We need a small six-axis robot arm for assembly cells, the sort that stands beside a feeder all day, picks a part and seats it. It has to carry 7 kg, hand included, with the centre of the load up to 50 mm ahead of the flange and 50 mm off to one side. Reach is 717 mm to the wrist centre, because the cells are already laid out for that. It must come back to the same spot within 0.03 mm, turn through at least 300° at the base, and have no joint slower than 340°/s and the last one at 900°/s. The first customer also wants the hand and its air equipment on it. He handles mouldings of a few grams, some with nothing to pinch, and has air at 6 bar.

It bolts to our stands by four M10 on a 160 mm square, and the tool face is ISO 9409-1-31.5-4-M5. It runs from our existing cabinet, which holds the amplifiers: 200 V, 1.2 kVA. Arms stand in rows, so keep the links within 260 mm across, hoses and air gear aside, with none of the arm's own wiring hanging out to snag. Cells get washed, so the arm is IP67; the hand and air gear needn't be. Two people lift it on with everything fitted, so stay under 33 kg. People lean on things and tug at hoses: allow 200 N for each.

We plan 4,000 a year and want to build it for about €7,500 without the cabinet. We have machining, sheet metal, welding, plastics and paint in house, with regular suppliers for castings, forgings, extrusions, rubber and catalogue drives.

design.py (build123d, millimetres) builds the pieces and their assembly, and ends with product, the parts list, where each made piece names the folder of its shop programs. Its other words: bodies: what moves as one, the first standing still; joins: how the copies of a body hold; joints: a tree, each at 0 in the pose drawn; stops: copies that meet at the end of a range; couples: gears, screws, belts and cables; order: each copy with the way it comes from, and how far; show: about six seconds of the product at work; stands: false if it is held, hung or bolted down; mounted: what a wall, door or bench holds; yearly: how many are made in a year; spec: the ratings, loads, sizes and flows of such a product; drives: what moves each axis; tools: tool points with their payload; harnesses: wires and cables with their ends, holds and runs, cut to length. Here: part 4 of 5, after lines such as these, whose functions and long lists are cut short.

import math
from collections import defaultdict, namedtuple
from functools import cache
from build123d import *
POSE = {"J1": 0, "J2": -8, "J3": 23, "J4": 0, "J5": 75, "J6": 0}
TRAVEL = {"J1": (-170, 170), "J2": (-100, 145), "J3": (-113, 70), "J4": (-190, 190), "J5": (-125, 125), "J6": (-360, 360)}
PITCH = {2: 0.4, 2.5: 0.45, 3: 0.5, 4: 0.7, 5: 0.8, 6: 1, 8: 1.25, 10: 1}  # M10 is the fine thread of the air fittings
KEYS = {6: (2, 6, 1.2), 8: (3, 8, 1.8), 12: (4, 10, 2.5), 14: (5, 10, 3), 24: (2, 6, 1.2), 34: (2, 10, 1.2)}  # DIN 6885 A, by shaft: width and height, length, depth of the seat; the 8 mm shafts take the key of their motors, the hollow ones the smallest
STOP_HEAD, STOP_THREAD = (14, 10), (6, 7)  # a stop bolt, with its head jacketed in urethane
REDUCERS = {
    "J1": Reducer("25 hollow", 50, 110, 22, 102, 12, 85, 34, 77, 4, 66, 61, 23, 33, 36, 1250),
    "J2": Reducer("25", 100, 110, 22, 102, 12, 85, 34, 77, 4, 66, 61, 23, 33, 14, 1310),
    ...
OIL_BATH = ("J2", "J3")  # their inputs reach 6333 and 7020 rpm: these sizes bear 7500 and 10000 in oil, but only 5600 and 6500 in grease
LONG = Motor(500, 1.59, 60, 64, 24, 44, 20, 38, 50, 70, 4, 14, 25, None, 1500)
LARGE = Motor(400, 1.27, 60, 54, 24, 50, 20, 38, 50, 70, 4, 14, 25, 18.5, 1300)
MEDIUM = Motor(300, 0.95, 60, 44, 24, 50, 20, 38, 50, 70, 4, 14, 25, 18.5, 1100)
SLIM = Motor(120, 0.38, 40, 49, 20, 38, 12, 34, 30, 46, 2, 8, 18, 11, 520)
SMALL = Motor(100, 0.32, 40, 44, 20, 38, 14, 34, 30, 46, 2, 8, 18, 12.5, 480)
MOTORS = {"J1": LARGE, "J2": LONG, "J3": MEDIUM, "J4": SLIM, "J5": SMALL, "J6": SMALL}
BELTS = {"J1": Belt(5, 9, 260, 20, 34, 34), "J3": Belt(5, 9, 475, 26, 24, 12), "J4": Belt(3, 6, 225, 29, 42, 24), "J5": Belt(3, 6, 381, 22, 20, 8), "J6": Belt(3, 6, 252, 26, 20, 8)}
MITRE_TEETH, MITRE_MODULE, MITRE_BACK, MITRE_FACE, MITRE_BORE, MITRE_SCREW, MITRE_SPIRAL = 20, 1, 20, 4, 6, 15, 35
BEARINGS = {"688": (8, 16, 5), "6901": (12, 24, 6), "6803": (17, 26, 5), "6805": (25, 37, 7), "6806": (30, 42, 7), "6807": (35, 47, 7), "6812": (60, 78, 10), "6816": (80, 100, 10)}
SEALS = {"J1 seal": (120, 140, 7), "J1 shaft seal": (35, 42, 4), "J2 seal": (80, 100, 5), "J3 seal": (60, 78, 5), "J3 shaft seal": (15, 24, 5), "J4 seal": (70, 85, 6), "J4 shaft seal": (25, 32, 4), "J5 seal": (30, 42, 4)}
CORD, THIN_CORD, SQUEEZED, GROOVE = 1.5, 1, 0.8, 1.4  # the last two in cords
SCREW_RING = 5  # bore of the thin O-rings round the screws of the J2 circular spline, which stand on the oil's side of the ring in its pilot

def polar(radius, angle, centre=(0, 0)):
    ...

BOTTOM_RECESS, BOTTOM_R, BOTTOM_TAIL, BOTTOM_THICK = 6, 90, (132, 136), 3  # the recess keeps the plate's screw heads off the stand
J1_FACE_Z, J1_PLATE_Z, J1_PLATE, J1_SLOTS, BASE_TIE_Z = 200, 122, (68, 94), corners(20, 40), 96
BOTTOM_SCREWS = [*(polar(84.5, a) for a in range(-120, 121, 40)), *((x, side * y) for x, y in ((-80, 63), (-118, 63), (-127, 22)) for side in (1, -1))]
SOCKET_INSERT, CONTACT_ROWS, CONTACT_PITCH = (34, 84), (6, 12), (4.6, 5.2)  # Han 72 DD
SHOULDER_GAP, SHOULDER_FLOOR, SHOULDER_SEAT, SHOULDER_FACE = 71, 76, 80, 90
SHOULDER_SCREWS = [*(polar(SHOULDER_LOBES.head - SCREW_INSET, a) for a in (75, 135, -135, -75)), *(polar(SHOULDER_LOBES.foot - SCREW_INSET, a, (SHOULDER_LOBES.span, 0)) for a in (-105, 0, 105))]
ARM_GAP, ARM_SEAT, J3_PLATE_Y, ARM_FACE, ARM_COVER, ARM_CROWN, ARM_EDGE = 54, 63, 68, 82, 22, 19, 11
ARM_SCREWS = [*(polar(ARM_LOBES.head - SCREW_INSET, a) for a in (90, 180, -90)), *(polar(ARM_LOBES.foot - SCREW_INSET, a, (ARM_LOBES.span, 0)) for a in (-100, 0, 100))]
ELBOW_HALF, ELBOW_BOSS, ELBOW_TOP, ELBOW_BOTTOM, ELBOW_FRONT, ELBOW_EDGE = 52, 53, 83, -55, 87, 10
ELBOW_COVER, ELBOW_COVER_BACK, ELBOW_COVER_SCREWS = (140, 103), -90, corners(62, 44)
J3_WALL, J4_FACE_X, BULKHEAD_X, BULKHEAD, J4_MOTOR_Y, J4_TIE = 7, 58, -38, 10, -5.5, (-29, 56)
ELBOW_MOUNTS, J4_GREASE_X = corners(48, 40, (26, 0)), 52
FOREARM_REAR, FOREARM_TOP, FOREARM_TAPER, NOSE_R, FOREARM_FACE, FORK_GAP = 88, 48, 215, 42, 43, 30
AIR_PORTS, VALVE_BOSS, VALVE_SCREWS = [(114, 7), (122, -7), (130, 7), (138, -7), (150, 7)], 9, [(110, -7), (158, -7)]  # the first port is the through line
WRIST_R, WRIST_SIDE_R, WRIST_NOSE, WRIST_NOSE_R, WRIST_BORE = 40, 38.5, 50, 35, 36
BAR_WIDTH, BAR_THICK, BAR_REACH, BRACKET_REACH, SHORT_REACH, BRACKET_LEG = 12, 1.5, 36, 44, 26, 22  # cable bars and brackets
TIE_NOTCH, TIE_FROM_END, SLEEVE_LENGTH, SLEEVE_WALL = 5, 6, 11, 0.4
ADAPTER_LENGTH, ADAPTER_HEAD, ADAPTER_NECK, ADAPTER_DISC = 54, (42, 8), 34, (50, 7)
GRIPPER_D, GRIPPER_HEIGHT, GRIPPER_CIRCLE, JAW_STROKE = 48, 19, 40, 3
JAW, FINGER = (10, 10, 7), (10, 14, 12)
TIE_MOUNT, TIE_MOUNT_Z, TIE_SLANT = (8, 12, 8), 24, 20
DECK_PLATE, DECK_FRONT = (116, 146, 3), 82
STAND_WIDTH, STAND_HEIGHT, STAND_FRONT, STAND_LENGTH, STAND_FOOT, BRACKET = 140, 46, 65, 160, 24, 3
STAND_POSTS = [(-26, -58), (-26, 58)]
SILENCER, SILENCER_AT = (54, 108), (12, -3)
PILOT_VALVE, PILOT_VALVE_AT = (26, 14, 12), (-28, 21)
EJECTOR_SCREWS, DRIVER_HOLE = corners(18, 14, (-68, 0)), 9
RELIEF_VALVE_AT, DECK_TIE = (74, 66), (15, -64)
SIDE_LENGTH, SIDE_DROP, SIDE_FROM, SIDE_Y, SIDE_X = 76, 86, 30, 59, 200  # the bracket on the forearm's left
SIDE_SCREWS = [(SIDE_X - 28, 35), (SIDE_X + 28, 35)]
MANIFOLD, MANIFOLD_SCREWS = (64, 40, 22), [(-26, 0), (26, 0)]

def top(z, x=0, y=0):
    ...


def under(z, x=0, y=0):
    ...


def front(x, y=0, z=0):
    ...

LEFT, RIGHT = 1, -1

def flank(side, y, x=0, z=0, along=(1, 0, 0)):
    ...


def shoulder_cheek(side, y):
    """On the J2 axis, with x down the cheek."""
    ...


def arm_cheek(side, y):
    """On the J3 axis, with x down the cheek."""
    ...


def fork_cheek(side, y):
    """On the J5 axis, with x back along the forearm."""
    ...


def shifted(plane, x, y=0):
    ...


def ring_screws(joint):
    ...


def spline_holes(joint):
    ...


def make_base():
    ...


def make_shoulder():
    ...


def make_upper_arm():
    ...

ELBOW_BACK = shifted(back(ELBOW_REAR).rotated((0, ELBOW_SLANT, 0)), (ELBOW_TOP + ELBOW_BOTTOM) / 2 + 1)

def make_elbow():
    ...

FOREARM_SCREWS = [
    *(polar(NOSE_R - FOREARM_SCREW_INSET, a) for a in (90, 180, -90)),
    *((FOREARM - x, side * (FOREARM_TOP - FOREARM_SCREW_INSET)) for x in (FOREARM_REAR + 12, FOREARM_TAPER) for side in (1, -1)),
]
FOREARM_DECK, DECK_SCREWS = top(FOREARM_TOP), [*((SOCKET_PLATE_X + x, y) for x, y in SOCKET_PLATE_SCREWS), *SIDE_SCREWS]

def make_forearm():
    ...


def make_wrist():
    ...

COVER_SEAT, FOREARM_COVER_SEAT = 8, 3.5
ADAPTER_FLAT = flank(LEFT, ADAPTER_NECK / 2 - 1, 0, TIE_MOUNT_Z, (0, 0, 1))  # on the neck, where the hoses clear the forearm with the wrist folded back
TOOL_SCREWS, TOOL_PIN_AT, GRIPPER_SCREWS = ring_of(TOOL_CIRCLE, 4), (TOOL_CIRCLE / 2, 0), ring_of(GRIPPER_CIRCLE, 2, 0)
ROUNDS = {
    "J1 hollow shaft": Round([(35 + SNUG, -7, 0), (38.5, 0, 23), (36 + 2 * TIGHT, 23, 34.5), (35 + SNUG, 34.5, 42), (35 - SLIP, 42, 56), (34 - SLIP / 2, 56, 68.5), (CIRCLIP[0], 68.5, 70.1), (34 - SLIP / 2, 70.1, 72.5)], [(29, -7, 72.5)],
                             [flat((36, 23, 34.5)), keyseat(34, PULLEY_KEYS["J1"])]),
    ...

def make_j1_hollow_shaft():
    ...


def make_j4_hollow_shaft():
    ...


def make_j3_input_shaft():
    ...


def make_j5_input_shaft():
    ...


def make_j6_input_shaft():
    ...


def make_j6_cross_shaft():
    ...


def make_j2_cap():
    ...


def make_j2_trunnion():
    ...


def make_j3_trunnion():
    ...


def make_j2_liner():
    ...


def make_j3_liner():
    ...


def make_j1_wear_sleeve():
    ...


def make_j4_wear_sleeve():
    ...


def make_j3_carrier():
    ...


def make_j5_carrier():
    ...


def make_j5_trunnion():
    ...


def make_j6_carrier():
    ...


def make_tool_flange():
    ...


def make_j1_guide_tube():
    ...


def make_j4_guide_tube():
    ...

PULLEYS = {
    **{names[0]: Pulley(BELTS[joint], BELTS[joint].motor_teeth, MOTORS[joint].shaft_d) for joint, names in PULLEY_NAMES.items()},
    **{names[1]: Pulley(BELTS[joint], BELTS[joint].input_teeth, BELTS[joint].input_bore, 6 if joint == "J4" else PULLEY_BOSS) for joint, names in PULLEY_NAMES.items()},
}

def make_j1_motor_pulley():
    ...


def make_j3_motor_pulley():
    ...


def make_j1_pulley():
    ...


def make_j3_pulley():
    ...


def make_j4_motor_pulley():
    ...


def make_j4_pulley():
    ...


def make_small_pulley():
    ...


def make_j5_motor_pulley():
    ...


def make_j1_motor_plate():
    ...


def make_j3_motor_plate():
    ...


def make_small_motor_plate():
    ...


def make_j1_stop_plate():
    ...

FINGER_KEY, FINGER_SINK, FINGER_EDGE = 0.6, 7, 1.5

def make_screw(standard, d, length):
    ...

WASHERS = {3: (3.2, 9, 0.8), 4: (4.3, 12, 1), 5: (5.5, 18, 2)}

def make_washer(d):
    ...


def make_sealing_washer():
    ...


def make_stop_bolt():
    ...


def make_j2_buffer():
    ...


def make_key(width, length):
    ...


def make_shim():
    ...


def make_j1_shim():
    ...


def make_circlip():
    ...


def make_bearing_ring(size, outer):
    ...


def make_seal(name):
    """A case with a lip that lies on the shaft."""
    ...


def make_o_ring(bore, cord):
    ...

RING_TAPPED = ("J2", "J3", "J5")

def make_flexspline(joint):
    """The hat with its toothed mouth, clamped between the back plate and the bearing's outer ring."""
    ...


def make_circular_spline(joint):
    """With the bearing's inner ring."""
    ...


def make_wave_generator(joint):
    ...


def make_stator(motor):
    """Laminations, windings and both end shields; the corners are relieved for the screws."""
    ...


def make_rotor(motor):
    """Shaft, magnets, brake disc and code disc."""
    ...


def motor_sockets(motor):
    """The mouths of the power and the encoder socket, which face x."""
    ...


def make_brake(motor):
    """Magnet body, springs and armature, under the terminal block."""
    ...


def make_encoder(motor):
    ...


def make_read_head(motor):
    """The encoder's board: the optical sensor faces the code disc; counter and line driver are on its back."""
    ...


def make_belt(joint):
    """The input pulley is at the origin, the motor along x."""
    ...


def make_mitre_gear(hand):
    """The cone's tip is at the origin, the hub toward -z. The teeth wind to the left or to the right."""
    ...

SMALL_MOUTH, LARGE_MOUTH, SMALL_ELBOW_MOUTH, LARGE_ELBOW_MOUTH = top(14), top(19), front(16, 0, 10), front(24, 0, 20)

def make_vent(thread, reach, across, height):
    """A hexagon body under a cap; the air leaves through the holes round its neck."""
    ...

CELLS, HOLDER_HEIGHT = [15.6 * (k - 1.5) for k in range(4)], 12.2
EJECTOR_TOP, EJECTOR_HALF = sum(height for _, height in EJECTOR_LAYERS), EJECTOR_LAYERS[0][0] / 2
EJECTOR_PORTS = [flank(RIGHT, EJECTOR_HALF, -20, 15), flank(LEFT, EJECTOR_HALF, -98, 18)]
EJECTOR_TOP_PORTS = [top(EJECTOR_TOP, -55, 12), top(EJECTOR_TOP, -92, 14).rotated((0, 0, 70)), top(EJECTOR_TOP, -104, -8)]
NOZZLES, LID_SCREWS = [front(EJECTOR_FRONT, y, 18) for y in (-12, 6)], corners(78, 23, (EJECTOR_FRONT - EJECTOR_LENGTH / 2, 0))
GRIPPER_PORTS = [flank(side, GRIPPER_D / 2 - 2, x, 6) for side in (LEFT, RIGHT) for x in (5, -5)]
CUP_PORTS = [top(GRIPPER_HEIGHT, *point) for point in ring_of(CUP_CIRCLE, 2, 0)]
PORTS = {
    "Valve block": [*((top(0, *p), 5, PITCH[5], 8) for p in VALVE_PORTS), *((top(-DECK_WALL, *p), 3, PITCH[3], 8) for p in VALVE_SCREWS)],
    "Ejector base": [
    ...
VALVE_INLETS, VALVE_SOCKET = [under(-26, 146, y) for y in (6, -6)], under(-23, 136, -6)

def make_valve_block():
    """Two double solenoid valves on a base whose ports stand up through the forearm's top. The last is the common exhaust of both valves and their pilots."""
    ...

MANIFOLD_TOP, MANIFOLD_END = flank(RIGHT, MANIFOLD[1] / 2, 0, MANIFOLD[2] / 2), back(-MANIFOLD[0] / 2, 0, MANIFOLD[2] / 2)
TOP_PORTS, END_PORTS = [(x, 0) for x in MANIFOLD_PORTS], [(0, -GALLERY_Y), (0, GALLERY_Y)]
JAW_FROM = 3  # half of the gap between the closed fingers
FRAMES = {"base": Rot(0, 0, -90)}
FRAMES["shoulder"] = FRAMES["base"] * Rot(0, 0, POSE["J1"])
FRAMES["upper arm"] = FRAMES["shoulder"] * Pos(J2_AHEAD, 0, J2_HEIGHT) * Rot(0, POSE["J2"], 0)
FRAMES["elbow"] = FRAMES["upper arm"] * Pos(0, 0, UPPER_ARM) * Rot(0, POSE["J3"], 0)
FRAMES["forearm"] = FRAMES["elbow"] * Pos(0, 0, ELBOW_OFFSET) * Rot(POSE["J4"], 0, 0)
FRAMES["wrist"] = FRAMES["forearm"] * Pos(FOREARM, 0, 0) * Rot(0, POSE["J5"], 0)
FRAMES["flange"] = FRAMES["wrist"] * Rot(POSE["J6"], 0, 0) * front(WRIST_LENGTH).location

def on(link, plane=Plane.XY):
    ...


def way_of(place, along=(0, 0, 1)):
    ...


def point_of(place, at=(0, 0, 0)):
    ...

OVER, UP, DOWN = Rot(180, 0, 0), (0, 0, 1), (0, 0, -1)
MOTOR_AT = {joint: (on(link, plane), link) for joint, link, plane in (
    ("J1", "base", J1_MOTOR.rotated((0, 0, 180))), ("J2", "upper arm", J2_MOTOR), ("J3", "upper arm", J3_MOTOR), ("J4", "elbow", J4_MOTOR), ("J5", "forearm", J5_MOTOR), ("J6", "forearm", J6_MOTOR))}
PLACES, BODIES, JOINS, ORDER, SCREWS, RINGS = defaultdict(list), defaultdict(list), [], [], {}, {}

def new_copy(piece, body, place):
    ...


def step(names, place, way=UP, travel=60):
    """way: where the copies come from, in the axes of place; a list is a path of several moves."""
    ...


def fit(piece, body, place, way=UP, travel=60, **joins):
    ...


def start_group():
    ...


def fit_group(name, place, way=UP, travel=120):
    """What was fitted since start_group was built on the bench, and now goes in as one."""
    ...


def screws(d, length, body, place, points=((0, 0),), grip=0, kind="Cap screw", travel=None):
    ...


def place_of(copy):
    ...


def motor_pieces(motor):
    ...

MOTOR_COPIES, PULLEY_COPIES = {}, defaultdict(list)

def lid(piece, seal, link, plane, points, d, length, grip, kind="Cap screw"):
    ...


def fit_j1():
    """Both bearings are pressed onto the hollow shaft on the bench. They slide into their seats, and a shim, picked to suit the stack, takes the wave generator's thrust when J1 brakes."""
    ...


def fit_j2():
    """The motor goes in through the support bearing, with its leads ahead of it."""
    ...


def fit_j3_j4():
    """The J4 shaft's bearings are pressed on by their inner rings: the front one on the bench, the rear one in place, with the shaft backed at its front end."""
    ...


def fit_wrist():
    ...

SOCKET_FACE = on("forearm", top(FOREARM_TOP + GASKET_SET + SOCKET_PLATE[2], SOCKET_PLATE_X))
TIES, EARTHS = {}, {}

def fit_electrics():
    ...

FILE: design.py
def fit_covers():
    lid("Bottom plate", "Bottom gasket", "base", under(BOTTOM_RECESS), BOTTOM_SCREWS, 3, 10, BOTTOM_THICK, "Button screw")
    for side in (LEFT, RIGHT):
        lid("Shoulder cover", "Shoulder gasket", "shoulder", shoulder_cheek(side, SHOULDER_FACE), SHOULDER_SCREWS, 4, 14, COVER_SEAT - 2)
        lid("Arm cover", "Arm gasket", "upper arm", arm_cheek(side, ARM_FACE), ARM_SCREWS, 4, 16, COVER_SEAT)
        lid("Forearm cover", "Forearm gasket", "forearm", fork_cheek(side, FOREARM_FACE), FOREARM_SCREWS, 3, 10, FOREARM_COVER_SEAT)
    lid("Elbow cover", "Elbow gasket", "elbow", ELBOW_BACK, ELBOW_COVER_SCREWS, 4, 16, COVER_SEAT)


GRIPPER_AT = on("flange", top(ADAPTER_LENGTH))


def fit_hand():
    start_group()
    adapter = fit("Hand adapter", "flange", on("flange"))
    fit("Dowel", "flange", on("flange", top(-6, *TOOL_PIN_AT)), DOWN, press=adapter)
    fit("Tie mount", "flange", on("flange", ADAPTER_FLAT) * Rot(0, 0, -TIE_SLANT))
    screws(3, 8, "flange", on("flange", ADAPTER_FLAT), grip=2.5, kind="Button screw")
    fit_group("adapter", on("flange"), UP, 30)
    screws(5, 12, "flange", on("flange"), TOOL_SCREWS, 5)
    jaws = {f"{name} jaw": GRIPPER_AT * Rot(0, 0, turn) * Pos(JAW_FROM + JAW[0] / 2, 0, GRIPPER_HEIGHT + 1) for name, turn in (("right", 90), ("left", -90))}
    step([new_copy("Gripper body", "flange", GRIPPER_AT), *(new_copy("Gripper jaw", body, place) for body, place in jaws.items())], GRIPPER_AT)
    screws(3, 20, "flange", GRIPPER_AT, GRIPPER_SCREWS, GRIPPER_HEIGHT - 5)
    for body, place in jaws.items():
        fit("Finger", body, place * Pos(0, 0, -FINGER_KEY))
        screws(3, 10, body, place, grip=FINGER[2] - FINGER_SINK - FINGER_KEY)
    for port in GRIPPER_PORTS:
        fit("Small fitting", "flange", GRIPPER_AT * port.location)
    for port in CUP_PORTS:
        fit("Suction cup", "flange", GRIPPER_AT * port.location)


DECK_TOP = on("elbow", top(ELBOW_TOP + DECK_PLATE[2]))
EJECTOR_AT = DECK_TOP * Pos(0, 0, STAND_HEIGHT)
MANIFOLD_AT = on("forearm", flank(LEFT, SIDE_Y + BRACKET, SIDE_X))
TOOL_PLUG_AT = SOCKET_FACE * Pos(0, 0, 11) * Rot(0, 0, 160)
ELBOW_FITTINGS = [on("forearm", top(FOREARM_TOP, *port)) * Rot(0, 0, 70) for port in AIR_PORTS[::2]]


def fit_equipment():
    start_group()
    deck = fit("Deck plate", "elbow", on("elbow", top(ELBOW_TOP)))
    fit("Stand", "elbow", DECK_TOP, weld=deck)  # spot welds
    for post in STAND_POSTS:
        fit("Spacer", "elbow", DECK_TOP * Pos(post), (0, math.copysign(1, post[1]), 0))
    screws(4, 10, "elbow", DECK_TOP, STAND_POSTS, STAND_HEIGHT, "Button screw")
    screws(4, 10, "elbow", DECK_TOP * OVER, STAND_POSTS, DECK_PLATE[2], "Button screw")
    for piece in ("Ejector base", "Ejector chambers", "Ejector lid"):
        fit(piece, "elbow", EJECTOR_AT)
    screws(4, 25, "elbow", EJECTOR_AT, LID_SCREWS, EJECTOR_TOP)
    for nozzle in NOZZLES:
        fit("Nozzle cap", "elbow", EJECTOR_AT * nozzle.location)
    screws(4, 10, "elbow", EJECTOR_AT * OVER, EJECTOR_SCREWS, BRACKET, "Button screw")
    fit_group("stand", DECK_TOP, UP, 30)
    screws(4, 10, "elbow", DECK_TOP, ELBOW_MOUNTS, kind="Button screw")
    fit("Silencer", "elbow", EJECTOR_AT * Pos(*SILENCER_AT, EJECTOR_TOP))
    for piece, port in zip(("Large fitting", "Large elbow") * 3, EJECTOR_PORTS + EJECTOR_TOP_PORTS):
        fit(piece, "elbow", EJECTOR_AT * port.location)
    fit("Relief valve", "elbow", DECK_TOP * Pos(RELIEF_VALVE_AT))
    screws(3, 6, "elbow", DECK_TOP, [RELIEF_VALVE_AT], 3, "Button screw")
    deck = on("forearm", FOREARM_DECK)
    for port in AIR_PORTS[1::2]:
        fit("Screw plug", "forearm", deck * Pos(port), UP, 13)
    for place in ELBOW_FITTINGS:
        fit("Small elbow", "forearm", place)
    fit("Tool plug", "forearm", TOOL_PLUG_AT)
    fit("Side bracket", "forearm", deck * Pos(SIDE_X, 0) * Rot(0, 0, 90), UP, 100)
    screws(3, 8, "forearm", deck, SIDE_SCREWS, BRACKET, "Button screw")
    fit("Manifold", "forearm", MANIFOLD_AT)
    screws(3, 25, "forearm", MANIFOLD_AT, MANIFOLD_SCREWS, MANIFOLD[2])
    for piece, side, ports in (("Small fitting", MANIFOLD_TOP, TOP_PORTS), ("Large fitting", MANIFOLD_END, END_PORTS)):
        for port in ports:
            fit(piece, "forearm", MANIFOLD_AT * shifted(side, *port).location, UP, 20)


for stage in (fit_j1, fit_j2, fit_j3_j4, fit_wrist, fit_electrics, fit_covers, fit_hand, fit_equipment):
    stage()

# ---- Wiring but for the cell's hoses and cable. Amplifiers, brake outputs, fuses and stop circuit are in the controller's cabinet; every rail enters by the robot socket.
# Contacts 1 to 18: 200 V three-phase from the six servo amplifiers, 2.6 A to J1, 3.2 A to J2, 2 A to J3, 1.1 A to J4, 0.9 A to J5 and J6.
# Contacts 19 to 42: 24 V from the brake outputs, 0.3 A to each brake; 24 V, 0.7 A and the robot's inputs and outputs to the tool socket and the four solenoids.
# Contacts 43 to 72: 5 V, 0.2 A, a twisted serial pair and the screen from each encoder input. The 6 V battery in the base keeps the encoders' counts, also with the robot cable off: each of its poles is spliced to all six.
# The leading earth contact: one wire from screw to screw on connector plate, base, shoulder, upper arm, elbow and forearm, and from each link's screw to its motors. The rings have barrels for 2.5 mm2.
MOTOR_LEADS = {500: ("AWG22", 3.2), 400: ("AWG22", 2.6), 300: ("AWG22", 2), 120: ("AWG24", 1.1), 100: ("AWG24", 0.9)}
CONTACTS = {"power": range(1, 19), "control": range(19, 43), "feedback": range(43, 73)}
SOLENOIDS, TOOL_LINES = ["RO1", "RO2", "RO3", "RO4", "0V"], ["RI1", "RI2", "RI3", "RI4", "RO7", "RO8", "24V", "0V"]
MOTOR_PLUGS, ENCODER_CABLE = {"M": "Nano-Fit 2x3", "P": "JST GH 6"}, {"kind": "5x0.08 screened twisted PTFE robot cable", "d": 2.7}


def spot(link, *at):
    return point_of(FRAMES[link], at)


def end(copy, by, plane, **more):
    """A plug or terminal that leaves along the plane's z, with its row along the plane's x."""
    place = place_of(copy) * plane.location
    return {"on": copy, "by": by, "at": point_of(place), "out": way_of(place), "row": way_of(place, (1, 0, 0)), **more}


def tie(copy, at, along):
    return {"tie": copy, "at": point_of(place_of(copy), at), "along": way_of(place_of(copy), along)}


def loose(link, at, along, **more):
    return {"at": spot(link, *at), "along": way_of(FRAMES[link], Vector(along).normalized()), **more}


def power_cores(joint):
    """Net, wire and current, in the order of a motor's pins."""
    size, amps = MOTOR_LEADS[MOTORS[joint].watts]
    phases = [(f"{joint} {phase}", f"{size} robot PTFE 600 V {colour}", amps) for phase, colour in zip("UVW", ("red", "white", "black"))]
    return [*phases, ("PE", f"{size} robot PTFE 600 V green-yellow", 0), *((f"{joint} brake{pole}", "AWG26 robot PTFE yellow", 0.3) for pole in "+-")]


def encoder_cores(joint):
    return [(f"{joint} 5V", "red", 0.2), ("0V encoders", "black", 0.2), (f"{joint} data+", "blue", 0.02), (f"{joint} data-", "white", 0.02), ("6V", "violet", 0.01), (f"{joint} screen", "green", 0)]


def motor_ends(joint, plugs, **more):
    return {joint + kind: end(MOTOR_COPIES[joint][2], plug, Plane(mouth, (0, 1, 0), (1, 0, 0)), **more) for (kind, plug), mouth in zip(plugs.items(), motor_sockets(MOTORS[joint]))}


def earth_ring(copy, turn):
    """The wire leaves at this angle round the screw."""
    place = place_of(copy)
    return {"on": copy, "by": "ring M4", "at": point_of(place), "out": way_of(place, polar(1, turn)), "row": way_of(place)}


# The plugs of the motors' own leads, under the right arm cover and the elbow cover: the direction in which the leads leave them, and their places.
LEADS = {"J2": (DOWN, {"M": (-44, -70, 176), "P": (-44, -84, 176)}), "J4": ((0, -1, 0), {"M": (-74, 0, -38), "P": (-74, 0, -26)})}
LAST_TIE_SCREW = f"Button screw M4x8-{len(TIES)}"


def inline_plugs(joint, side, other):
    (way, places), link = LEADS[joint], MOTOR_AT[joint][1]
    return {f"{joint}{kind} plug": {
        "by": "Micro-Fit 2x3", "body": link, "at": spot(link, *at), "out": way_of(FRAMES[link], side * Vector(way)), "row": way_of(FRAMES[link], (1, 0, 0)),
        "mates": f"{other}.{joint}{kind} plug", "keyed": "the harness has the sockets of the power pair and the pins of the encoder pair"} for kind, at in places.items()}


def motor_leads(joint):
    power, coder = f"{joint}M", f"{joint}P"
    if joint == "J2":
        holds = {"bar": tie(TIES["trunk"], (14, -9.5, BAR_THICK + 2), (-1, 0, 0))}
        ways = [[135, spot("upper arm", -46, -38, 18), spot("upper arm", -36, -34, 62), "bar", length] for length in (72, 84)]
    else:
        holds, ways = {}, [[150, spot("elbow", 4, -14, 15), spot("elbow", -36, -29, 0), spot("elbow", -56, -34, -12)]] * 2
    return {
        "name": f"{joint} leads", "after": LAST_TIE_SCREW, "ends": motor_ends(joint, {"M": "lead", "P": "lead"}, pitch=1.3) | inline_plugs(joint, 1, "Arm"), "holds": holds,
        "runs": [{"via": [power, *ways[0], f"{power} plug"], "cover": "sleeve"}, [coder, *ways[1], f"{coder} plug"]],
        "wires": [[net, f"{power} plug.{n}", f"{power}.{n}", wire, amps] for n, (net, wire, amps) in enumerate(power_cores(joint), 1)],
        "cables": [{**ENCODER_CABLE, "from": f"{coder} plug", "to": coder, "cores": [[net, str(n), str(n), colour, amps] for n, (net, colour, amps) in enumerate(encoder_cores(joint), 1)]}],
    }


def arm_harness():
    """Greased, fine-stranded PTFE wires and screened encoder cables. They twist loosely in the guide tubes of J1 and J4, and are sleeved where they swing through J2 and J3."""
    (across, along), socket = CONTACT_ROWS, place_of("Robot socket-1")
    ends = {f"{link} earth": earth_ring(EARTHS[link], turn) for link, turn in (("plate", 90), ("base", 180), ("shoulder", 0), ("upper arm", 180), ("elbow", 180), ("forearm", 0))}
    chain = ["earth", *ends]
    wires = [["PE", f"{a}.1", f"{b}.1", "AWG18 robot PTFE green-yellow"] for a, b in zip(chain, chain[1:])]
    ends |= {
        "earth": end("Robot socket-1", "screw", under(-6, 0, SOCKET_INSERT[1] / 2 - 4)),
        "battery": end("Battery holder-1", "lead", top(HOLDER_HEIGHT, -27).rotated((0, 0, 90)), pitch=2),
        "plus": loose("base", (-60, 30, 44), (-1, -1, 0), by="splice"),
        "minus": loose("base", (-92, 10, 42), (-1, -1, 0), by="splice"),
        "jackets": loose("base", (-94, -30, 54), (1, -0.7, 0), by="strip"),
        "valves": end("Valve block-1", "JST GH 5", VALVE_SOCKET),
        "tool": end("Tool socket-1", "JST GH 8", under(-9)),
    }
    for name, numbers in CONTACTS.items():
        grid = {str(n): (CONTACT_PITCH[0] * ((n - 1) % across - (across - 1) / 2), CONTACT_PITCH[1] * ((n - 1) // across - (along - 1) / 2), -6) for n in numbers}
        middle = sum(y for _, y, _ in grid.values()) / len(grid)
        ends[name] = end("Robot socket-1", "solder", under(-6, 0, middle), pins={n: point_of(socket, at) for n, at in grid.items()})
    power, control, feedback = (iter(numbers) for numbers in CONTACTS.values())
    lines = {net: next(control) for net in dict.fromkeys(SOLENOIDS + TOOL_LINES)}
    wires += [[net, f"control.{lines[net]}", f"valves.{n}", "AWG28 robot PTFE orange", 0.04] for n, net in enumerate(SOLENOIDS, 1)]
    wires += [[net, f"control.{lines[net]}", f"tool.{n}", "AWG28 robot PTFE grey", 0.7 if net.endswith("V") else 0.2] for n, net in enumerate(TOOL_LINES, 1)]
    wires += [["6V", "battery.1", "plus.1", "AWG26 red", 0.01], ["0V encoders", "battery.2", "minus.1", "AWG26 black", 0.01]]
    cables = []
    for k, (joint, (_, link)) in enumerate(MOTOR_AT.items()):
        plugs = inline_plugs(joint, -1, f"{joint} leads") if joint in LEADS else motor_ends(joint, MOTOR_PLUGS, keyed="marked, and by the length of its lead")
        (motor, coder), cores = plugs, []
        ends |= plugs
        for n, (net, wire, amps) in enumerate(power_cores(joint), 1):
            wires.append([net, f"{link} earth.1" if net == "PE" else f"control.{next(control)}" if "brake" in net else f"power.{next(power)}", f"{motor}.{n}", wire, amps])
        for n, (net, colour, amps) in enumerate(encoder_cores(joint), 1):
            cores.append([net, str(6 * k + n), str(n), colour, amps])
            source = "plus.1" if net == "6V" else f"feedback.{next(feedback)}"
            wires.append([net, source, f"jackets.{6 * k + n}", f"AWG28 robot PTFE {colour}", amps])
            if net == "0V encoders":
                wires.append([net, "minus.1", source, f"AWG28 robot PTFE {colour}", 0.01])
        cables.append({**ENCODER_CABLE, "from": "jackets", "to": coder, "cores": cores})
    for k, inlet in enumerate(VALVE_INLETS, 1):
        ends[f"air{k}"], ends[f"port{k}"] = end(f"Air inlet-{k}", "fitting", under(-9)), end("Valve block-1", "fitting", inlet)
        cables.append({"kind": "PU robot hose 4x2.5", "d": 4, "from": f"air{k}", "to": f"port{k}"})
    holds = {
        "socket": loose("base", (-62, -44, 60), (1, 0, 0)),
        "base": tie(TIES["base"], (BRACKET_REACH + 6.5, 0, BRACKET_LEG - TIE_FROM_END), UP),
        "shoulder": tie(TIES["shoulder"], (SHORT_REACH + 7, 0, BRACKET_LEG - TIE_FROM_END), UP),
        "trunk": tie(TIES["trunk"], (BAR_REACH, 0, BAR_THICK + 7.5), (-1, 0, 0)),
        "cheek": tie(TIES["cheek"], (BAR_REACH, 0, BAR_THICK + 6.5), (1, 0, 0)),
        "elbow": tie(TIES["elbow"], (BRACKET_REACH + 6.5, 0, BRACKET_LEG - TIE_FROM_END), UP),
        "forearm": tie(TIES["forearm"], (BAR_REACH, 0, -6), (0, 1, 0)),
    }
    runs = [
        ["power", 85, "socket"], ["air1", 95, "socket"], ["feedback", 70, "jackets", 37, "socket"],
        *([name, length, spot("base", -108, y, z), "socket"] for name, length, y, z in (("control", 90, -22, 66), ("earth", 120, 0, 72), ("plate earth", 115, -10, 84), ("air2", 100, -22, 98))),
        ["battery", 110, spot("base", -10, 55, 42), "plus", 45, "minus", 50, "jackets"],
        {"via": ["socket", 114, spot("base", -35, -42, 48), spot("base", -6, -16, 48), "base"], "cover": "ties"},
        *(["socket", 114, spot("base", -20, -42, 56), spot("base", -4, -18, 54), name] for name in ("J1M", "J1P")),
        ["socket", 100, spot("base", -20, -46, 76), "base earth"],
        ["base", 220, spot("base", 0, 0, 130), spot("shoulder", 0, 0, 208), spot("shoulder", 0, -26, 236), "shoulder"],
        ["shoulder", 62, spot("shoulder", -8, -90, 232), "shoulder earth"],
        {"via": ["shoulder", 275, spot("shoulder", 2, -97, 262), spot("shoulder", 20, -100, 305), spot("upper arm", -8, -88, 14), spot("upper arm", -4, -60, 28), spot("upper arm", -2, -43, 36), spot("upper arm", 0, -38, 60), "trunk"], "cover": "braid"},
        *(["trunk", 180, spot("upper arm", -26, -50, 147), spot("upper arm", -20, y, 195), spot("upper arm", -32, y, 218), f"J2{kind} plug"] for kind, (_, y, _) in LEADS["J2"][1].items()),
        *(["trunk", 120, spot("upper arm", -4, -36, 120), spot("upper arm", 4, -16, 102), spot("upper arm", -12, 4, 96), name] for name in ("J3M", "J3P")),
        {"via": ["trunk", 175, spot("upper arm", -26, -48, 145), spot("upper arm", -16, -74, 195), "cheek"], "cover": "ties"},
        ["trunk", 140, spot("upper arm", -26, -48, 145), spot("upper arm", 0, -72, 185), "upper arm earth"],
        {"via": ["cheek", 162, spot("upper arm", -3, -80, 298), spot("elbow", 0, -60, 0), spot("elbow", -18, -30, 5), "elbow"], "cover": "braid"},
        *(["elbow", length, spot("elbow", -76, -14, 3), spot("elbow", -76, 16, 3), spot("elbow", -75, 31, -14), f"J4{kind} plug"] for kind, length in (("M", 130), ("P", 120))),
        ["elbow", 75, spot("elbow", -69, -37, 12), spot("elbow", -54, -42, 21), "elbow earth"],
        ["elbow", 250, spot("elbow", -78, -15, 21), spot("forearm", -55, 0, 0), spot("forearm", 20, 0, 0), spot("forearm", 95, 0, 0), "forearm"],
        *(["forearm", 40, name] for name in ("J5M", "port2")), ["forearm", 36, "J5P"], ["forearm", 32, "valves"], ["forearm", 44, "port1"], ["forearm", 55, "forearm earth"],
        *(["forearm", 135, spot("forearm", 155, 6, -30), spot("forearm", 198, 16, -28), name] for name in ("J6M", "J6P")),
        ["forearm", 150, spot("forearm", 145, -28, 18), spot("forearm", 185, -28, 30), spot("forearm", 208, -8, 24), "tool"],
    ]
    return {"name": "Arm", "after": LAST_TIE_SCREW, "ends": ends, "holds": holds, "runs": runs, "wires": wires, "cables": cables}


MOUTHS = {"Small fitting": SMALL_MOUTH, "Large fitting": LARGE_MOUTH, "Small elbow": SMALL_ELBOW_MOUTH, "Large elbow": LARGE_ELBOW_MOUTH, "Relief valve": top(18, 0, 15)}
HOSES = {4: "blue PU hose 4x2.5", 8: "blue PU hose 8x5.5"}


def mouth(copy):
    return end(copy, "fitting", MOUTHS[copy.rsplit("-", 1)[0]])


def hose(name, d, first, second, *via, **holds):
    return {"name": name, "ends": {"a": mouth(first), "b": mouth(second)}, "holds": holds, "runs": [["a", *via, "b"]], "cables": [{"kind": HOSES[d], "d": d, "from": "a", "to": "b"}]}


def hand_hoses():
    """A tied bundle from the manifold round the back of the wrist, where it parts into a pair for each side of the gripper. It winds round the adapter as J6 turns back."""
    fittings, outlets = [f"Small fitting-{k}" for k in (1, 2, 3, 4)], ["Small elbow-2", "Small elbow-3", "Small fitting-5", "Small fitting-6"]
    holds = {
        "fan": loose("forearm", (248, 100, 22), (0.15, 0, -1)),
        "fork": tie("Tie mount-1", (0, 0, TIE_MOUNT[2] + 5), (0, 1, 0)),
        "left": loose("wrist", (126, 63, 0), (1, -0.5, 0)),
        "right": loose("wrist", (126, -63, 0), (1, 0.5, 0)),
    }
    runs = [[outlet, length, "fan"] for outlet, length in zip(outlets, (184, 168, 110, 94))]
    runs += [[side, 33, fitting] for side, fitting in zip(("right", "right", "left", "left"), fittings)]
    runs += [{"via": via, "cover": "ties"} for via in (
        ["fan", 405, spot("forearm", 228, 92, -50), spot("forearm", 165, 70, -85), spot("forearm", 145, 15, -90), spot("forearm", 190, -32, -85), spot("forearm", 285, -34, -88), "fork"],
        ["fork", 140, spot("wrist", 104, -18, 26), spot("wrist", 104, 25, 26), "left"],
        ["fork", 85, spot("wrist", 98, -45, 22), "right"])]
    return {"name": "Hand hoses", "ends": {copy: mouth(copy) for copy in fittings + outlets}, "holds": holds, "runs": runs, "cables": [{"kind": HOSES[4], "d": 4, "from": a, "to": b} for a, b in zip(outlets, fittings)]}


# Air at 6 bar. Inlet 1 feeds the valves: the first opens and shuts the gripper, the second is plugged. Inlet 2 runs through to the manifold and the ejector, whose own valve
# switches the vacuum
HARNESSES = [
    *map(motor_leads, LEADS),
    arm_harness(),
    hand_hoses(),
    hose("Vacuum hose", 8, "Large fitting-1", "Large fitting-4", 650, spot("elbow", 40, -117, 110), spot("elbow", 110, -146, 35), spot("elbow", 135, -100, -45), spot("forearm", 120, 10, -85), spot("forearm", 105, 73, -30)),
    hose("Pilot hose", 8, "Large fitting-2", "Large fitting-3", 150, spot("elbow", -82, 2, 264)),
    hose("Supply hose", 8, "Large elbow-1", "Large fitting-5", 235, spot("elbow", -40, 78, 132), spot("elbow", -10, 50, 104), "deck", 560, spot("elbow", 105, -138, 30), spot("elbow", 140, -90, -40), spot("forearm", 130, 10, -76), spot("forearm", 116, 70, -48), deck=tie("Deck plate-1", (*DECK_TIE, DECK_PLATE[2] + 4.2), (0, -1, 0))),
    hose("Relief hose", 8, "Large elbow-2", "Relief valve-1", 280, spot("elbow", -45, 98, 206), spot("elbow", 15, 134, 179), spot("elbow", 62, 104, 146)),
    hose("Feed hose", 4, "Small elbow-1", "Small fitting-7", 150, spot("forearm", 150, 64, 72), spot("forearm", 200, 76, 76)),
    {
        "name": "Ejector cable",
        "ends": {"plug": end("Tool plug-1", "mould", front(22, 0, 24)), "ejector": end("Ejector lid-1", "lead", top(EJECTOR_TOP + PILOT_VALVE[2], *PILOT_VALVE_AT))},
        "runs": [["plug", 442, spot("elbow", 110, 36, 125), spot("elbow", 60, 50, 195), spot("elbow", 25, 46, 280), spot("elbow", -20, 30, 262), "ejector"]],
        "cables": [{"kind": "grey 4x0.25 robot cable", "d": 4.5, "from": "plug", "to": "ejector", "amps": 0.2}],
    },
]


# ---- Pieces
YELLOW, GREY = "#e3c010 paint", "#47484a paint"
CAST, DIE_CAST, ALLOY, STEEL = "aluminium A356", "aluminium A380", "aluminium 6061-T6", "steel C45"


def made(material, finish, *names):
    return {name: {"folder": name.lower().replace(" ", "_"), "material": material, "finish": finish} for name in names}


def bought(name, finish, material, grams, *threads):
    return {"bought": name, "finish": finish, "material": material, "grams": round(grams, 1), **({"threads": list(threads)} if threads else {})}


def thread(plane, d, pitch, depth, male=False):
    return {"male": male, "d": d, "pitch": pitch, "from": point_of(plane.location), "to": point_of(plane.location, (0, 0, -depth))}


def stub(d, pitch, depth, z=0):
    return thread(top(z), d, pitch, depth, True)


def reducer_parts(joint):
    gear = REDUCERS[joint]
    name = f"{joint} strain wave reducer, {'' if 'flat' in gear.size else 'high-torque '}hat type, size {gear.size}, {gear.ratio}:1, with sealed crossed roller bearing, {'in oil' if joint in OIL_BATH else 'greased'}"
    size = gear.screw, PITCH[gear.screw], 3 * gear.screw
    return {
        f"{joint} flexspline": bought(name, "blackened steel", "steel", 0.48 * gear.grams, *(thread(under(0, *p), *size) for p in ring_screws(joint) if joint in RING_TAPPED)),
        f"{joint} circular spline": bought(name, "blackened steel", "steel", 0.44 * gear.grams, *(thread(top(gear.length, *p), *size) for p in spline_holes(joint))),
        f"{joint} wave generator": bought(name, "steel", "steel", 0.08 * gear.grams),
    }


def motor_parts(motor):
    name = f"AC servo motor 200 V {motor.watts} W, {motor.torque} N m at 3000 rpm, 7000 rpm at most, with shaft seal, 24 V brake and absolute encoder"
    stator, rotor, brake, encoder, read_head = motor_pieces(motor)
    ends = {60: (330, 50), 40: (130, 25)}[motor.frame]
    return {
        stator: bought(name, "black paint", "steel", 0.72 * (motor.grams - sum(ends))),
        rotor: bought(name, "steel", "steel", 0.28 * (motor.grams - sum(ends)), *[thread(top(motor.shaft), 5, PITCH[5], 12)] * (motor is LONG)),
        brake: bought(name, "zinc steel", "steel", ends[0]),
        encoder: bought(name, "red plastic", "PBT-GF30", ends[1] - 4),
        read_head: bought(name, "green plastic", "FR4", 4),
    }


BEARING_KINDS = {"688": "2RS C4", "6901": "2RS C4", "6803": "2RZ", "6805": "2RZ", "6806": "2RS C4", "6812": "2RS C4", "6816": "2RS C4"}  # seals that don't rub on the J4 input; more play where a ring is shrunk in, or both are pressed
GRIPPER_NAME = "parallel gripper with pneumatic cylinder, 6 bar, 40 N, jaws coupled by rack and pinion, two vacuum lines through it"
PIECES = {
    # The six links are solution treated and aged to T6 between die and mill.
    **made(CAST, GREY, "Base"),
    **made(CAST, YELLOW, "Shoulder", "Upper arm", "Elbow", "Forearm", "Wrist"),
    **made(DIE_CAST, YELLOW, "Shoulder cover", "Arm cover", "Forearm cover", "Elbow cover"),
    **made("alloy steel 42CrMo4", "blackened steel", *(name for name in ROUNDS if "shaft" in name)),
    **made(STEEL, "blackened steel", *(name for name in ROUNDS if "trunnion" in name), "Tool flange"),
    **made(ALLOY, "aluminium", "J2 cap", "J3 carrier", "J5 carrier", "J6 carrier", "J1 guide tube", "J4 guide tube", "Hand adapter", "Finger", "Manifold", *PULLEYS),
    **made("stainless steel 420", "stainless steel", "J1 wear sleeve", "J4 wear sleeve"),
    **made("acetal (POM)", "white plastic", "J2 liner", "J3 liner"),
    **made("structural steel S355", "blackened steel", "J1 stop plate"),
    **made("mild steel S235", "zinc steel", "J1 motor plate", "J3 motor plate", "Small motor plate", "Connector plate"),
    **made("steel DC01", "zinc steel", "Cable bar", "Cable bracket", "Short cable bracket"),
    **made("aluminium 5052-H32", GREY, "Bottom plate", "Battery lid"),
    **made("aluminium 5052-H32", YELLOW, "Socket plate"),
    **made("stainless steel 304", "stainless steel", "Deck plate", "Stand", "Side bracket"),
    **made("rubber NBR", "black rubber", *(name for name in PLACES if "gasket" in name)),
    **{name: part for joint in REDUCERS for name, part in reducer_parts(joint).items()},
    **{name: part for motor in (LONG, LARGE, MEDIUM, SLIM, SMALL) for name, part in motor_parts(motor).items()},
    **{f"{joint} belt": bought(f"timing belt HTD {belt.length}-{belt.pitch}M-{belt.width}", "black rubber", "rubber CR", belt.length * belt.width * belt.pitch / 1300) for joint, belt in BELTS.items()},
    **{f"Bearing {size} {ring} ring": bought(f"ball bearing {size}-{BEARING_KINDS.get(size, '2RS')}, {bore} x {d} x {width}", "steel", "steel", share * (d**2 - bore**2) * width / 230) for size, (bore, d, width) in BEARINGS.items() for ring, share in (("inner", 0.3), ("outer", 0.7))},
    **{name: bought(f"radial lip seal {bore} x {d} x {width} NBR", "black rubber", "rubber NBR", (d**2 - bore**2) * width / 900) for name, (bore, d, width) in SEALS.items()},
    **{name: {"bought": f"ORING {bore}x{cord}"} for name, (bore, cord) in RINGS.items()},
    **{name: {"bought": f"{standard} M{d}x{length}", "finish": "zinc steel" if standard == "ISO7380" else "blackened steel"} for name, (standard, d, length) in SCREWS.items()},
    **{f"Washer M{d}": bought(f"large washer {bore} x {outside} x {thick}", "zinc steel", "steel", outside**2 * thick / 180) for d, (bore, outside, thick) in WASHERS.items()},
    "Screw plug": bought("screw plug M5 with sealing ring", "nickel", "brass", 1.5, stub(5, PITCH[5], 5)),
    "Sealing washer": {"bought": "NYLON M3"},
    "Spacer": bought("hexagon spacer 43 mm, tapped M4 at both ends", "stainless steel", "stainless steel 304", 11, *(thread(*p) for p in PORTS["Spacer"])),
    "Suction cup": bought("bellows suction cup 8 mm, 2.5 folds, 4 mm stroke, on an M5 nipple with flow restrictor", "black rubber", "brass", 1.6, stub(5, PITCH[5], 4)),
    "Stop bolt": bought("stop bolt M6, class 12.9, head jacketed in urethane", "black rubber", "steel", 8, stub(STOP_THREAD[0], PITCH[6], STOP_THREAD[1])),
    "J2 buffer": bought("urethane buffer 16 x 17 x 17 on a steel plate", "#e4e0d2 plastic", "steel", 17),
    **{f"Key {width}x{length}": bought(f"parallel key DIN 6885 A {width} x {width} x {length}", "steel", "steel", width**2 * length / 135) for width, length, _ in KEYS.values()},
    "Shim": bought("shim ring 6 x 10, 0.3 to 0.7 in steps of 0.05", "steel", "steel", 0.2),
    "J1 shim": bought("shim ring 42 x 46.8 for a 47 mm outer ring, 1.2 to 1.9 in steps of 0.05", "steel", "steel", 3.8),
    "Circlip": {**bought("circlip DIN 471 34 x 1.5", "blackened steel", "spring steel", 3.8), "flexible": True},
    "Exhaust silencer": bought("exhaust silencer M5 with non-return lip", "nickel", "brass", 2, stub(5, PITCH[5], 4)),
    "Relief vent": bought("housing relief vent M12x1 with sealing ring, IP67, opens at 0.05 bar, 250 Nl/min at 0.2 bar", "black plastic", "PA66", 3, stub(12, 1, 6)),
    "Dowel": {"bought": "ISO2338 5x12"},
    **{f"{hand}-hand mitre gear": bought(f"hardened and ground spiral mitre gear, {hand.lower()}-hand, module 1, 20 teeth, bore 6 with keyway", "steel", "steel", 15, thread(front(7, 0, -MITRE_SCREW), 3, PITCH[3], 4)) for hand in ("Left", "Right")},
    "Robot socket": bought("heavy-duty bulkhead socket Han 16B with Han 72 DD crimp insert, 72 poles and leading earth, 250 V 10 A", "grey paint", "aluminium", 230),
    "Air inlet": bought("bulkhead push-in union M12x1 with sealing ring, for 4 mm hose", "nickel", "brass", 22, stub(12, 1, 9)),
    "Battery holder": bought("battery holder for 4 AA cells, 6 V, with spring clips, leads and 0.5 A resettable fuse", "black plastic", "PP", 16),
    "Cell": {"bought": "CELL AA"},
    "Tool socket": bought("round panel socket M16 with sealing ring, 12 pins, 24 V, JST GH header at the back", "nickel", "brass", 18, stub(16, 1, 9), stub(16, 0.75, 5, 11)),
    "Tool plug": bought("angled round plug M16, 12 pins", "nickel", "zinc", 45, thread(under(-4), 16, 0.75, 4)),
    "Valve block": bought("valve block, two 5/2 double solenoid valves 24 V 0.4 W with a common exhaust port, and a through line", "aluminium", "aluminium", 90, *(thread(*p) for p in PORTS["Valve block"])),
    "Gripper body": bought(GRIPPER_NAME, "black paint", "aluminium", 85, *(thread(*p) for p in PORTS["Gripper body"])),
    "Gripper jaw": bought(GRIPPER_NAME, "steel", "steel", 6, *(thread(*p) for p in PORTS["Gripper jaw"])),
    "Edge sleeve": bought("heat-shrink sleeve 12 mm", "black rubber", "rubber", 0.2),
    "Tie mount": bought("screw-on cable tie mount", "black plastic", "PA66", 0.5),
    "Ejector base": bought("modular vacuum ejector 3.5 to 6 bar, nozzle block with two 0.8 mm nozzles, 70 Nl/min at 5.2 bar", "black plastic", "PPS-GF40", 330, *(thread(*p) for p in PORTS["Ejector base"])),
    "Ejector chambers": bought("modular vacuum ejector, chamber plate", "#2f8f5b plastic", "PPS-GF40", 130, *(thread(*p) for p in PORTS["Ejector chambers"])),
    "Ejector lid": bought("modular vacuum ejector, lid with 24 V pilot valve and vacuum switch", "black plastic", "PPS-GF40", 60),
    "Nozzle cap": bought("screw cap of an ejector nozzle", "#2f8f5b plastic", "PPS-GF40", 2, stub(12, 1, 6)),
    "Silencer": bought("exhaust silencer G3/4", "#2c2c2a plastic", "PP", 70, stub(26, 1.8, 11)),
    "Relief valve": bought("vacuum relief valve with filter, for 8 mm hose", "black plastic", "PBT-GF30", 14),
    "Small fitting": bought("push-in fitting M5 for 4 mm hose", "nickel", "brass", 3, stub(5, PITCH[5], 4)),
    "Large fitting": bought("push-in fitting M10x1 for 8 mm hose", "nickel", "brass", 12, stub(10, 1, 7)),
    "Large elbow": bought("push-in elbow M10x1 for 8 mm hose", "nickel", "brass", 24, stub(10, 1, 7)),
    "Small elbow": bought("push-in elbow M5 for 4 mm hose", "black plastic", "PBT-GF30", 4, stub(5, PITCH[5], 4)),
}


# ---- Joints and drives
def hinge(name, parent, child, place, **more):
    return {"name": name, "type": "hinge", "on": parent, "moves": child, "at": point_of(place), "axis": way_of(place), **more}


LINKS = list(FRAMES)
AXES = {
    "J1": on("shoulder", top(J1_FACE_Z - 13)), "J2": on("upper arm", flank(LEFT, 0)), "J3": on("elbow", flank(LEFT, 0)),
    "J4": on("forearm", front(J4_FACE_X + 12)), "J5": on("wrist", flank(LEFT, 0)), "J6": on("wrist", front(WRIST_NOSE + 11)),
}
JOINTS = [hinge(joint, LINKS[k], LINKS[k + 1], place, range=[end - POSE[joint] for end in TRAVEL[joint]]) for k, (joint, place) in enumerate(AXES.items())]
JOINTS += [hinge(f"{joint} input", LINKS[k], f"{joint} input", place) for k, (joint, place) in enumerate(AXES.items()) if joint in BELTS]
JOINTS += [hinge("J6 cross shaft", "wrist", "J6 cross shaft", on("wrist", flank(RIGHT, FORK_GAP)))]
JOINTS += [hinge(f"{joint} rotor", link, f"{joint} rotor", place * OVER if joint == "J4" else place) for joint, (place, link) in MOTOR_AT.items()]
JOINTS += [{"name": body, "type": "slide", "on": "flange", "moves": body, "at": point_of(place), "axis": way_of(place, (1, 0, 0)), "range": [0, JAW_STROKE]} for body, place in zip(("right jaw", "left jaw"), PLACES["Gripper jaw"])]

# Seen from the circular spline a wave generator turns its ratio against the flexspline; seen from the flexspline, one more with the circular spline.
WAVE_TURNS = {joint: gear.ratio + 1 for joint, gear in REDUCERS.items()} | {"J1": -REDUCERS["J1"].ratio, "J2": REDUCERS["J2"].ratio}
COUPLES = [{"follows": f"{joint} input" if joint in BELTS else f"{joint} rotor", "drive": joint, "ratio": ratio, "between": [f"{joint} wave generator-1", f"{joint} flexspline-1" if joint == "J1" else f"{joint} circular spline-1"], "unit": True} for joint, ratio in WAVE_TURNS.items()]
COUPLES += [{"follows": "J6 cross shaft", "drive": "J6 input", "ratio": -1, "between": ["Left-hand mitre gear-1", "Right-hand mitre gear-1"]}]
COUPLES += [{"follows": f"{joint} rotor", "drive": "J6 cross shaft" if joint == "J6" else f"{joint} input", "between": PULLEY_COPIES[joint][::-1], "belt": f"{joint} belt-1"} for joint in BELTS]
COUPLES += [{"follows": "left jaw", "drive": "right jaw", "ratio": 1, "between": ["Gripper jaw-2", "Gripper jaw-1"], "unit": True}]

# Rated: motor torque x ratio x 0.77, or the reducer's limit for mean torque if that is less (72, 140, 61, 34, 19 and 9 N m); at J4, seal, bearings and belt first take 0.1 N m from the input.
# Peak: the reducer's repeated peak. Speeds in degrees a second. The controller scales speed and acceleration with load and reach, which keeps the J1 bearing within its 258 N m.
RATINGS = {"J1": (70, 127, 450), "J2": (122, 204, 380), "J3": (54, 96, 520), "J4": (17.5, 44, 550), "J5": (18, 29, 545), "J6": (9, 23, 1000)}
DRIVES = [{"joint": joint, "by": MOTOR_COPIES[joint][:2], "rated": rated, "peak": peak, "speed": speed, "brake": True, **({"with": "J5"} if joint == "J6" else {})} for joint, (rated, peak, speed) in RATINGS.items()]
DRIVES += [{"joint": "right jaw", "by": ["Gripper body-1", "Gripper jaw-1"], "rated": 40, "peak": 40, "speed": 100}]


# The buffered stops lie one to two degrees beyond the controller's limits.
STOPS = [{"joint": joint, "at": angle - POSE[joint], "between": pair} for joint, angle, *pair in (
    ("J1", -171.6, "Stop bolt-1", "J1 stop plate-1"), ("J1", 171.6, "Stop bolt-1", "J1 stop plate-1"),
    ("J2", -101, "Upper arm-1", "Stop bolt-2"), ("J2", 147.1, "Upper arm-1", "J2 buffer-1"),
    ("J3", -114.3, "Stop bolt-4", "Upper arm-1"), ("J3", 71.5, "Stop bolt-3", "Upper arm-1"))]


def reach_to(j1, j2, j3, j6=0, j4=0, tilt=0):
    return {"J1": j1, "J2": j2, "J3": j3, "J4": j4, "J5": tilt - j2 - j3, "J6": j6}


SHOW = [
    {"move": {**reach_to(45, 35, -15, 90), "right jaw": JAW_STROKE}, "seconds": 1.1},
    {"move": reach_to(45, 48, -7, 90), "seconds": 0.6},
    {"move": {"right jaw": 0}, "seconds": 0.3},
    {"move": reach_to(20, 10, -25, -90, 70, -70), "seconds": 1.1},
    {"move": reach_to(-130, 25, 0, -180), "seconds": 1.4},
    {"move": reach_to(-130, 40, 8, -180), "seconds": 0.5},
    {"move": {"right jaw": JAW_STROKE}, "seconds": 0.3},
    {"move": {**reach_to(0, 0, 0), "right jaw": 0}, "seconds": 1.3},
]


def copies(piece, shape):
    return [place * shape for place in PLACES[piece]]


if __name__ == "__main__":
    assembly = Compound(children=[
        *copies("Base", make_base()),  # Base
        *copies("J1 wear sleeve", make_j1_wear_sleeve()),  # J1 wear sleeve
        *copies("J1 shim", make_j1_shim()),  # J1 shim
        *copies("J1 shaft seal", make_seal("J1 shaft seal")),  # J1 shaft seal
        *copies("Bearing 6807 outer ring", make_bearing_ring("6807", True)),  # Bearing 6807 outer ring
        *copies("Bearing 6807 inner ring", make_bearing_ring("6807", False)),  # Bearing 6807 inner ring
        *copies("Shoulder", make_shoulder()),  # Shoulder
        *copies("J1 guide tube", make_j1_guide_tube()),  # J1 guide tube
        *copies("J1 flexspline", make_flexspline("J1")),  # J1 flexspline
        *copies("J1 circular spline", make_circular_spline("J1")),  # J1 circular spline
        *copies("O-ring 86", make_o_ring(86, 1.5)),  # O-ring 86
        *copies("O-ring 66", make_o_ring(66, 1)),  # O-ring 66
        *copies("Cap screw M4x30", make_screw("ISO4762", 4, 30)),  # Cap screw M4x30
        *copies("J1 seal", make_seal("J1 seal")),  # J1 seal
        *copies("J1 hollow shaft", make_j1_hollow_shaft()),  # J1 hollow shaft
        *copies("J1 wave generator", make_wave_generator("J1")),  # J1 wave generator
        *copies("Stop bolt", make_stop_bolt()),  # Stop bolt
        *copies("J2 buffer", make_j2_buffer()),  # J2 buffer
        *copies("J1 stop plate", make_j1_stop_plate()),  # J1 stop plate
        *copies("Cap screw M5x14", make_screw("ISO4762", 5, 14)),  # Cap screw M5x14
        *copies("Key 2x6", make_key(2, 6)),  # Key 2x6
        *copies("Key 2x10", make_key(2, 10)),  # Key 2x10
        *copies("Key 3x8", make_key(3, 8)),  # Key 3x8
        *copies("Key 4x10", make_key(4, 10)),  # Key 4x10
        *copies("Key 5x10", make_key(5, 10)),  # Key 5x10
        *copies("Circlip", make_circlip()),  # Circlip
        *copies("Cap screw M4x16", make_screw("ISO4762", 4, 16)),  # Cap screw M4x16
        *copies("J1 pulley", make_j1_pulley()),  # J1 pulley
        *copies("Set screw M4x6", make_screw("ISO4026", 4, 6)),  # Set screw M4x6
        *copies("Stator 400 W", make_stator(LARGE)),  # Stator 400 W
        *copies("Rotor 400 W", make_rotor(LARGE)),  # Rotor 400 W
        *copies("Brake 400 W", make_brake(LARGE)),  # Brake 400 W
        *copies("Encoder 400 W", make_encoder(LARGE)),  # Encoder 400 W
        *copies("Read head 400 W", make_read_head(LARGE)),  # Read head 400 W
        *copies("J1 motor plate", make_j1_motor_plate()),  # J1 motor plate
        *copies("Cap screw M4x10", make_screw("ISO4762", 4, 10)),  # Cap screw M4x10
        *copies("J1 motor pulley", make_j1_motor_pulley()),  # J1 motor pulley
        *copies("J1 belt", make_belt("J1")),  # J1 belt
        *copies("Upper arm", make_upper_arm()),  # Upper arm
        *copies("O-ring 5", make_o_ring(SCREW_RING, THIN_CORD)),  # O-ring 5
        *copies("J2 flexspline", make_flexspline("J2")),  # J2 flexspline
        *copies("J2 circular spline", make_circular_spline("J2")),  # J2 circular spline

        *copies("O-ring 83", make_o_ring(83, 1)),  # O-ring 83
        *copies("Bearing 6816 outer ring", make_bearing_ring("6816", True)),  # Bearing 6816 outer ring
        *copies("Bearing 6816 inner ring", make_bearing_ring("6816", False)),  # Bearing 6816 inner ring
        *copies("J2 seal", make_seal("J2 seal")),  # J2 seal
        *copies("Stator 500 W", make_stator(LONG)),  # Stator 500 W
        *copies("Rotor 500 W", make_rotor(LONG)),  # Rotor 500 W
        *copies("Brake 500 W", make_brake(LONG)),  # Brake 500 W
        *copies("Encoder 500 W", make_encoder(LONG)),  # Encoder 500 W
        *copies("Read head 500 W", make_read_head(LONG)),  # Read head 500 W
        *copies("Cap screw M4x12", make_screw("ISO4762", 4, 12)),  # Cap screw M4x12
        *copies("J2 wave generator", make_wave_generator("J2")),  # J2 wave generator
        *copies("Washer M5", make_washer(5)),  # Washer M5
        *copies("Cap screw M5x12", make_screw("ISO4762", 5, 12)),  # Cap screw M5x12
        *copies("J2 trunnion", make_j2_trunnion()),  # J2 trunnion
        *copies("J2 liner", make_j2_liner()),  # J2 liner
        *copies("O-ring 77", make_o_ring(77, 1.5)),  # O-ring 77
        *copies("J2 cap", make_j2_cap()),  # J2 cap
        *copies("O-ring 63", make_o_ring(63, 1.5)),  # O-ring 63
        *copies("O-ring 64", make_o_ring(64, 1)),  # O-ring 64
        *copies("Screw plug", make_screw("ISO7380", 5, 5)),  # Screw plug
        *copies("Elbow", make_elbow()),  # Elbow
        *copies("J3 flexspline", make_flexspline("J3")),  # J3 flexspline
        *copies("J3 circular spline", make_circular_spline("J3")),  # J3 circular spline
        *copies("O-ring 53", make_o_ring(53, 1)),  # O-ring 53
        *copies("Cap screw M3x12", make_screw("ISO4762", 3, 12)),  # Cap screw M3x12
        *copies("Bearing 6805 outer ring", make_bearing_ring("6805", True)),  # Bearing 6805 outer ring
        *copies("Bearing 6805 inner ring", make_bearing_ring("6805", False)),  # Bearing 6805 inner ring
        *copies("J4 flexspline", make_flexspline("J4")),  # J4 flexspline
        *copies("J4 circular spline", make_circular_spline("J4")),  # J4 circular spline
        *copies("O-ring 62", make_o_ring(62, 1.5)),  # O-ring 62
        *copies("O-ring 44", make_o_ring(44, 1)),  # O-ring 44
        *copies("Cap screw M4x25", make_screw("ISO4762", 4, 25)),  # Cap screw M4x25
        *copies("J4 seal", make_seal("J4 seal")),  # J4 seal
        *copies("J4 hollow shaft", make_j4_hollow_shaft()),  # J4 hollow shaft
        *copies("J4 wave generator", make_wave_generator("J4")),  # J4 wave generator
        *copies("J4 pulley", make_j4_pulley()),  # J4 pulley
        *copies("Bearing 6803 outer ring", make_bearing_ring("6803", True)),  # Bearing 6803 outer ring
        *copies("Bearing 6803 inner ring", make_bearing_ring("6803", False)),  # Bearing 6803 inner ring
        *copies("Stator 120 W", make_stator(SLIM)),  # Stator 120 W
        *copies("Rotor 120 W", make_rotor(SLIM)),  # Rotor 120 W
        *copies("Brake 120 W", make_brake(SLIM)),  # Brake 120 W
        *copies("Encoder 120 W", make_encoder(SLIM)),  # Encoder 120 W
        *copies("Read head 120 W", make_read_head(SLIM)),  # Read head 120 W
        *copies("Set screw M3x4", make_screw("ISO4026", 3, 4)),  # Set screw M3x4
        *copies("Stator 100 W", make_stator(SMALL)),  # Stator 100 W
        *copies("Rotor 100 W", make_rotor(SMALL)),  # Rotor 100 W
        *copies("Brake 100 W", make_brake(SMALL)),  # Brake 100 W
        *copies("Encoder 100 W", make_encoder(SMALL)),  # Encoder 100 W
        *copies("Read head 100 W", make_read_head(SMALL)),  # Read head 100 W
        *copies("Small motor plate", make_small_motor_plate()),  # Small motor plate
        *copies("J4 motor pulley", make_j4_motor_pulley()),  # J4 motor pulley
        *copies("J4 belt", make_belt("J4")),  # J4 belt
        *copies("Bearing 6812 outer ring", make_bearing_ring("6812", True)),  # Bearing 6812 outer ring
        *copies("Bearing 6812 inner ring", make_bearing_ring("6812", False)),  # Bearing 6812 inner ring
        *copies("J3 seal", make_seal("J3 seal")),  # J3 seal
        *copies("J3 trunnion", make_j3_trunnion()),  # J3 trunnion
        *copies("J3 liner", make_j3_liner()),  # J3 liner
        *copies("O-ring 57", make_o_ring(57, 1.5)),  # O-ring 57
        *copies("Cap screw M3x10", make_screw("ISO4762", 3, 10)),  # Cap screw M3x10
        *copies("J3 carrier", make_j3_carrier()),  # J3 carrier
        *copies("O-ring 51", make_o_ring(51, 1.5)),  # O-ring 51
        *copies("O-ring 52", make_o_ring(52, 1)),  # O-ring 52
        *copies("J3 shaft seal", make_seal("J3 shaft seal")),  # J3 shaft seal
        *copies("Bearing 6901 outer ring", make_bearing_ring("6901", True)),  # Bearing 6901 outer ring
        *copies("Bearing 6901 inner ring", make_bearing_ring("6901", False)),  # Bearing 6901 inner ring
        *copies("J3 input shaft", make_j3_input_shaft()),  # J3 input shaft
        *copies("J3 wave generator", make_wave_generator("J3")),  # J3 wave generator
        *copies("Washer M4", make_washer(4)),  # Washer M4
        *copies("J3 pulley", make_j3_pulley()),  # J3 pulley
        *copies("Cap screw M3x16", make_screw("ISO4762", 3, 16)),  # Cap screw M3x16
        *copies("Stator 300 W", make_stator(MEDIUM)),  # Stator 300 W
        *copies("Rotor 300 W", make_rotor(MEDIUM)),  # Rotor 300 W
        *copies("Brake 300 W", make_brake(MEDIUM)),  # Brake 300 W
        *copies("Encoder 300 W", make_encoder(MEDIUM)),  # Encoder 300 W
        *copies("Read head 300 W", make_read_head(MEDIUM)),  # Read head 300 W
        *copies("J3 motor plate", make_j3_motor_plate()),  # J3 motor plate
        *copies("J3 motor pulley", make_j3_motor_pulley()),  # J3 motor pulley
        *copies("J3 belt", make_belt("J3")),  # J3 belt
        *copies("Forearm", make_forearm()),  # Forearm
        *copies("J4 guide tube", make_j4_guide_tube()),  # J4 guide tube
        *copies("J4 wear sleeve", make_j4_wear_sleeve()),  # J4 wear sleeve
        *copies("J4 shaft seal", make_seal("J4 shaft seal")),  # J4 shaft seal
        *copies("Cap screw M4x20", make_screw("ISO4762", 4, 20)),  # Cap screw M4x20
        *copies("Wrist", make_wrist()),  # Wrist
        *copies("J6 carrier", make_j6_carrier()),  # J6 carrier
        *copies("Bearing 688 outer ring", make_bearing_ring("688", True)),  # Bearing 688 outer ring
        *copies("Bearing 688 inner ring", make_bearing_ring("688", False)),  # Bearing 688 inner ring
        *copies("J6 input shaft", make_j6_input_shaft()),  # J6 input shaft
        *copies("J6 wave generator", make_wave_generator("J6")),  # J6 wave generator
        *copies("Washer M3", make_washer(3)),  # Washer M3
        *copies("Cap screw M3x8", make_screw("ISO4762", 3, 8)),  # Cap screw M3x8
        *copies("Shim", make_shim()),  # Shim
        *copies("Right-hand mitre gear", make_mitre_gear(RIGHT)),  # Right-hand mitre gear
        *copies("Left-hand mitre gear", make_mitre_gear(LEFT)),  # Left-hand mitre gear
        *copies("J6 flexspline", make_flexspline("J6")),  # J6 flexspline
        *copies("J6 circular spline", make_circular_spline("J6")),  # J6 circular spline
        *copies("O-ring 50", make_o_ring(50, 1.5)),  # O-ring 50
        *copies("O-ring 40", make_o_ring(40, 1)),  # O-ring 40
        *copies("Tool flange", make_tool_flange()),  # Tool flange
        *copies("J5 flexspline", make_flexspline("J5")),  # J5 flexspline
        *copies("J5 circular spline", make_circular_spline("J5")),  # J5 circular spline
        *copies("Cap screw M3x20", make_screw("ISO4762", 3, 20)),  # Cap screw M3x20
        *copies("Bearing 6806 outer ring", make_bearing_ring("6806", True)),  # Bearing 6806 outer ring
        *copies("Bearing 6806 inner ring", make_bearing_ring("6806", False)),  # Bearing 6806 inner ring
        *copies("J5 seal", make_seal("J5 seal")),  # J5 seal
        *copies("J5 carrier", make_j5_carrier()),  # J5 carrier
        *copies("O-ring 43", make_o_ring(43, 1.5)),  # O-ring 43
        *copies("J5 input shaft", make_j5_input_shaft()),  # J5 input shaft
        *copies("J5 wave generator", make_wave_generator("J5")),  # J5 wave generator
        *copies("J5 motor pulley", make_j5_motor_pulley()),  # J5 motor pulley
        *copies("J5 trunnion", make_j5_trunnion()),  # J5 trunnion
        *copies("J6 cross shaft", make_j6_cross_shaft()),  # J6 cross shaft
        *copies("Small pulley", make_small_pulley()),  # Small pulley
        *copies("Valve block", make_valve_block()),  # Valve block
        *copies("O-ring 7", make_o_ring(7, 1)),  # O-ring 7
        *copies("Sealing washer", make_sealing_washer()),  # Sealing washer
        *copies("Exhaust silencer", make_vent(5, 4, 8, 6)),  # Exhaust silencer
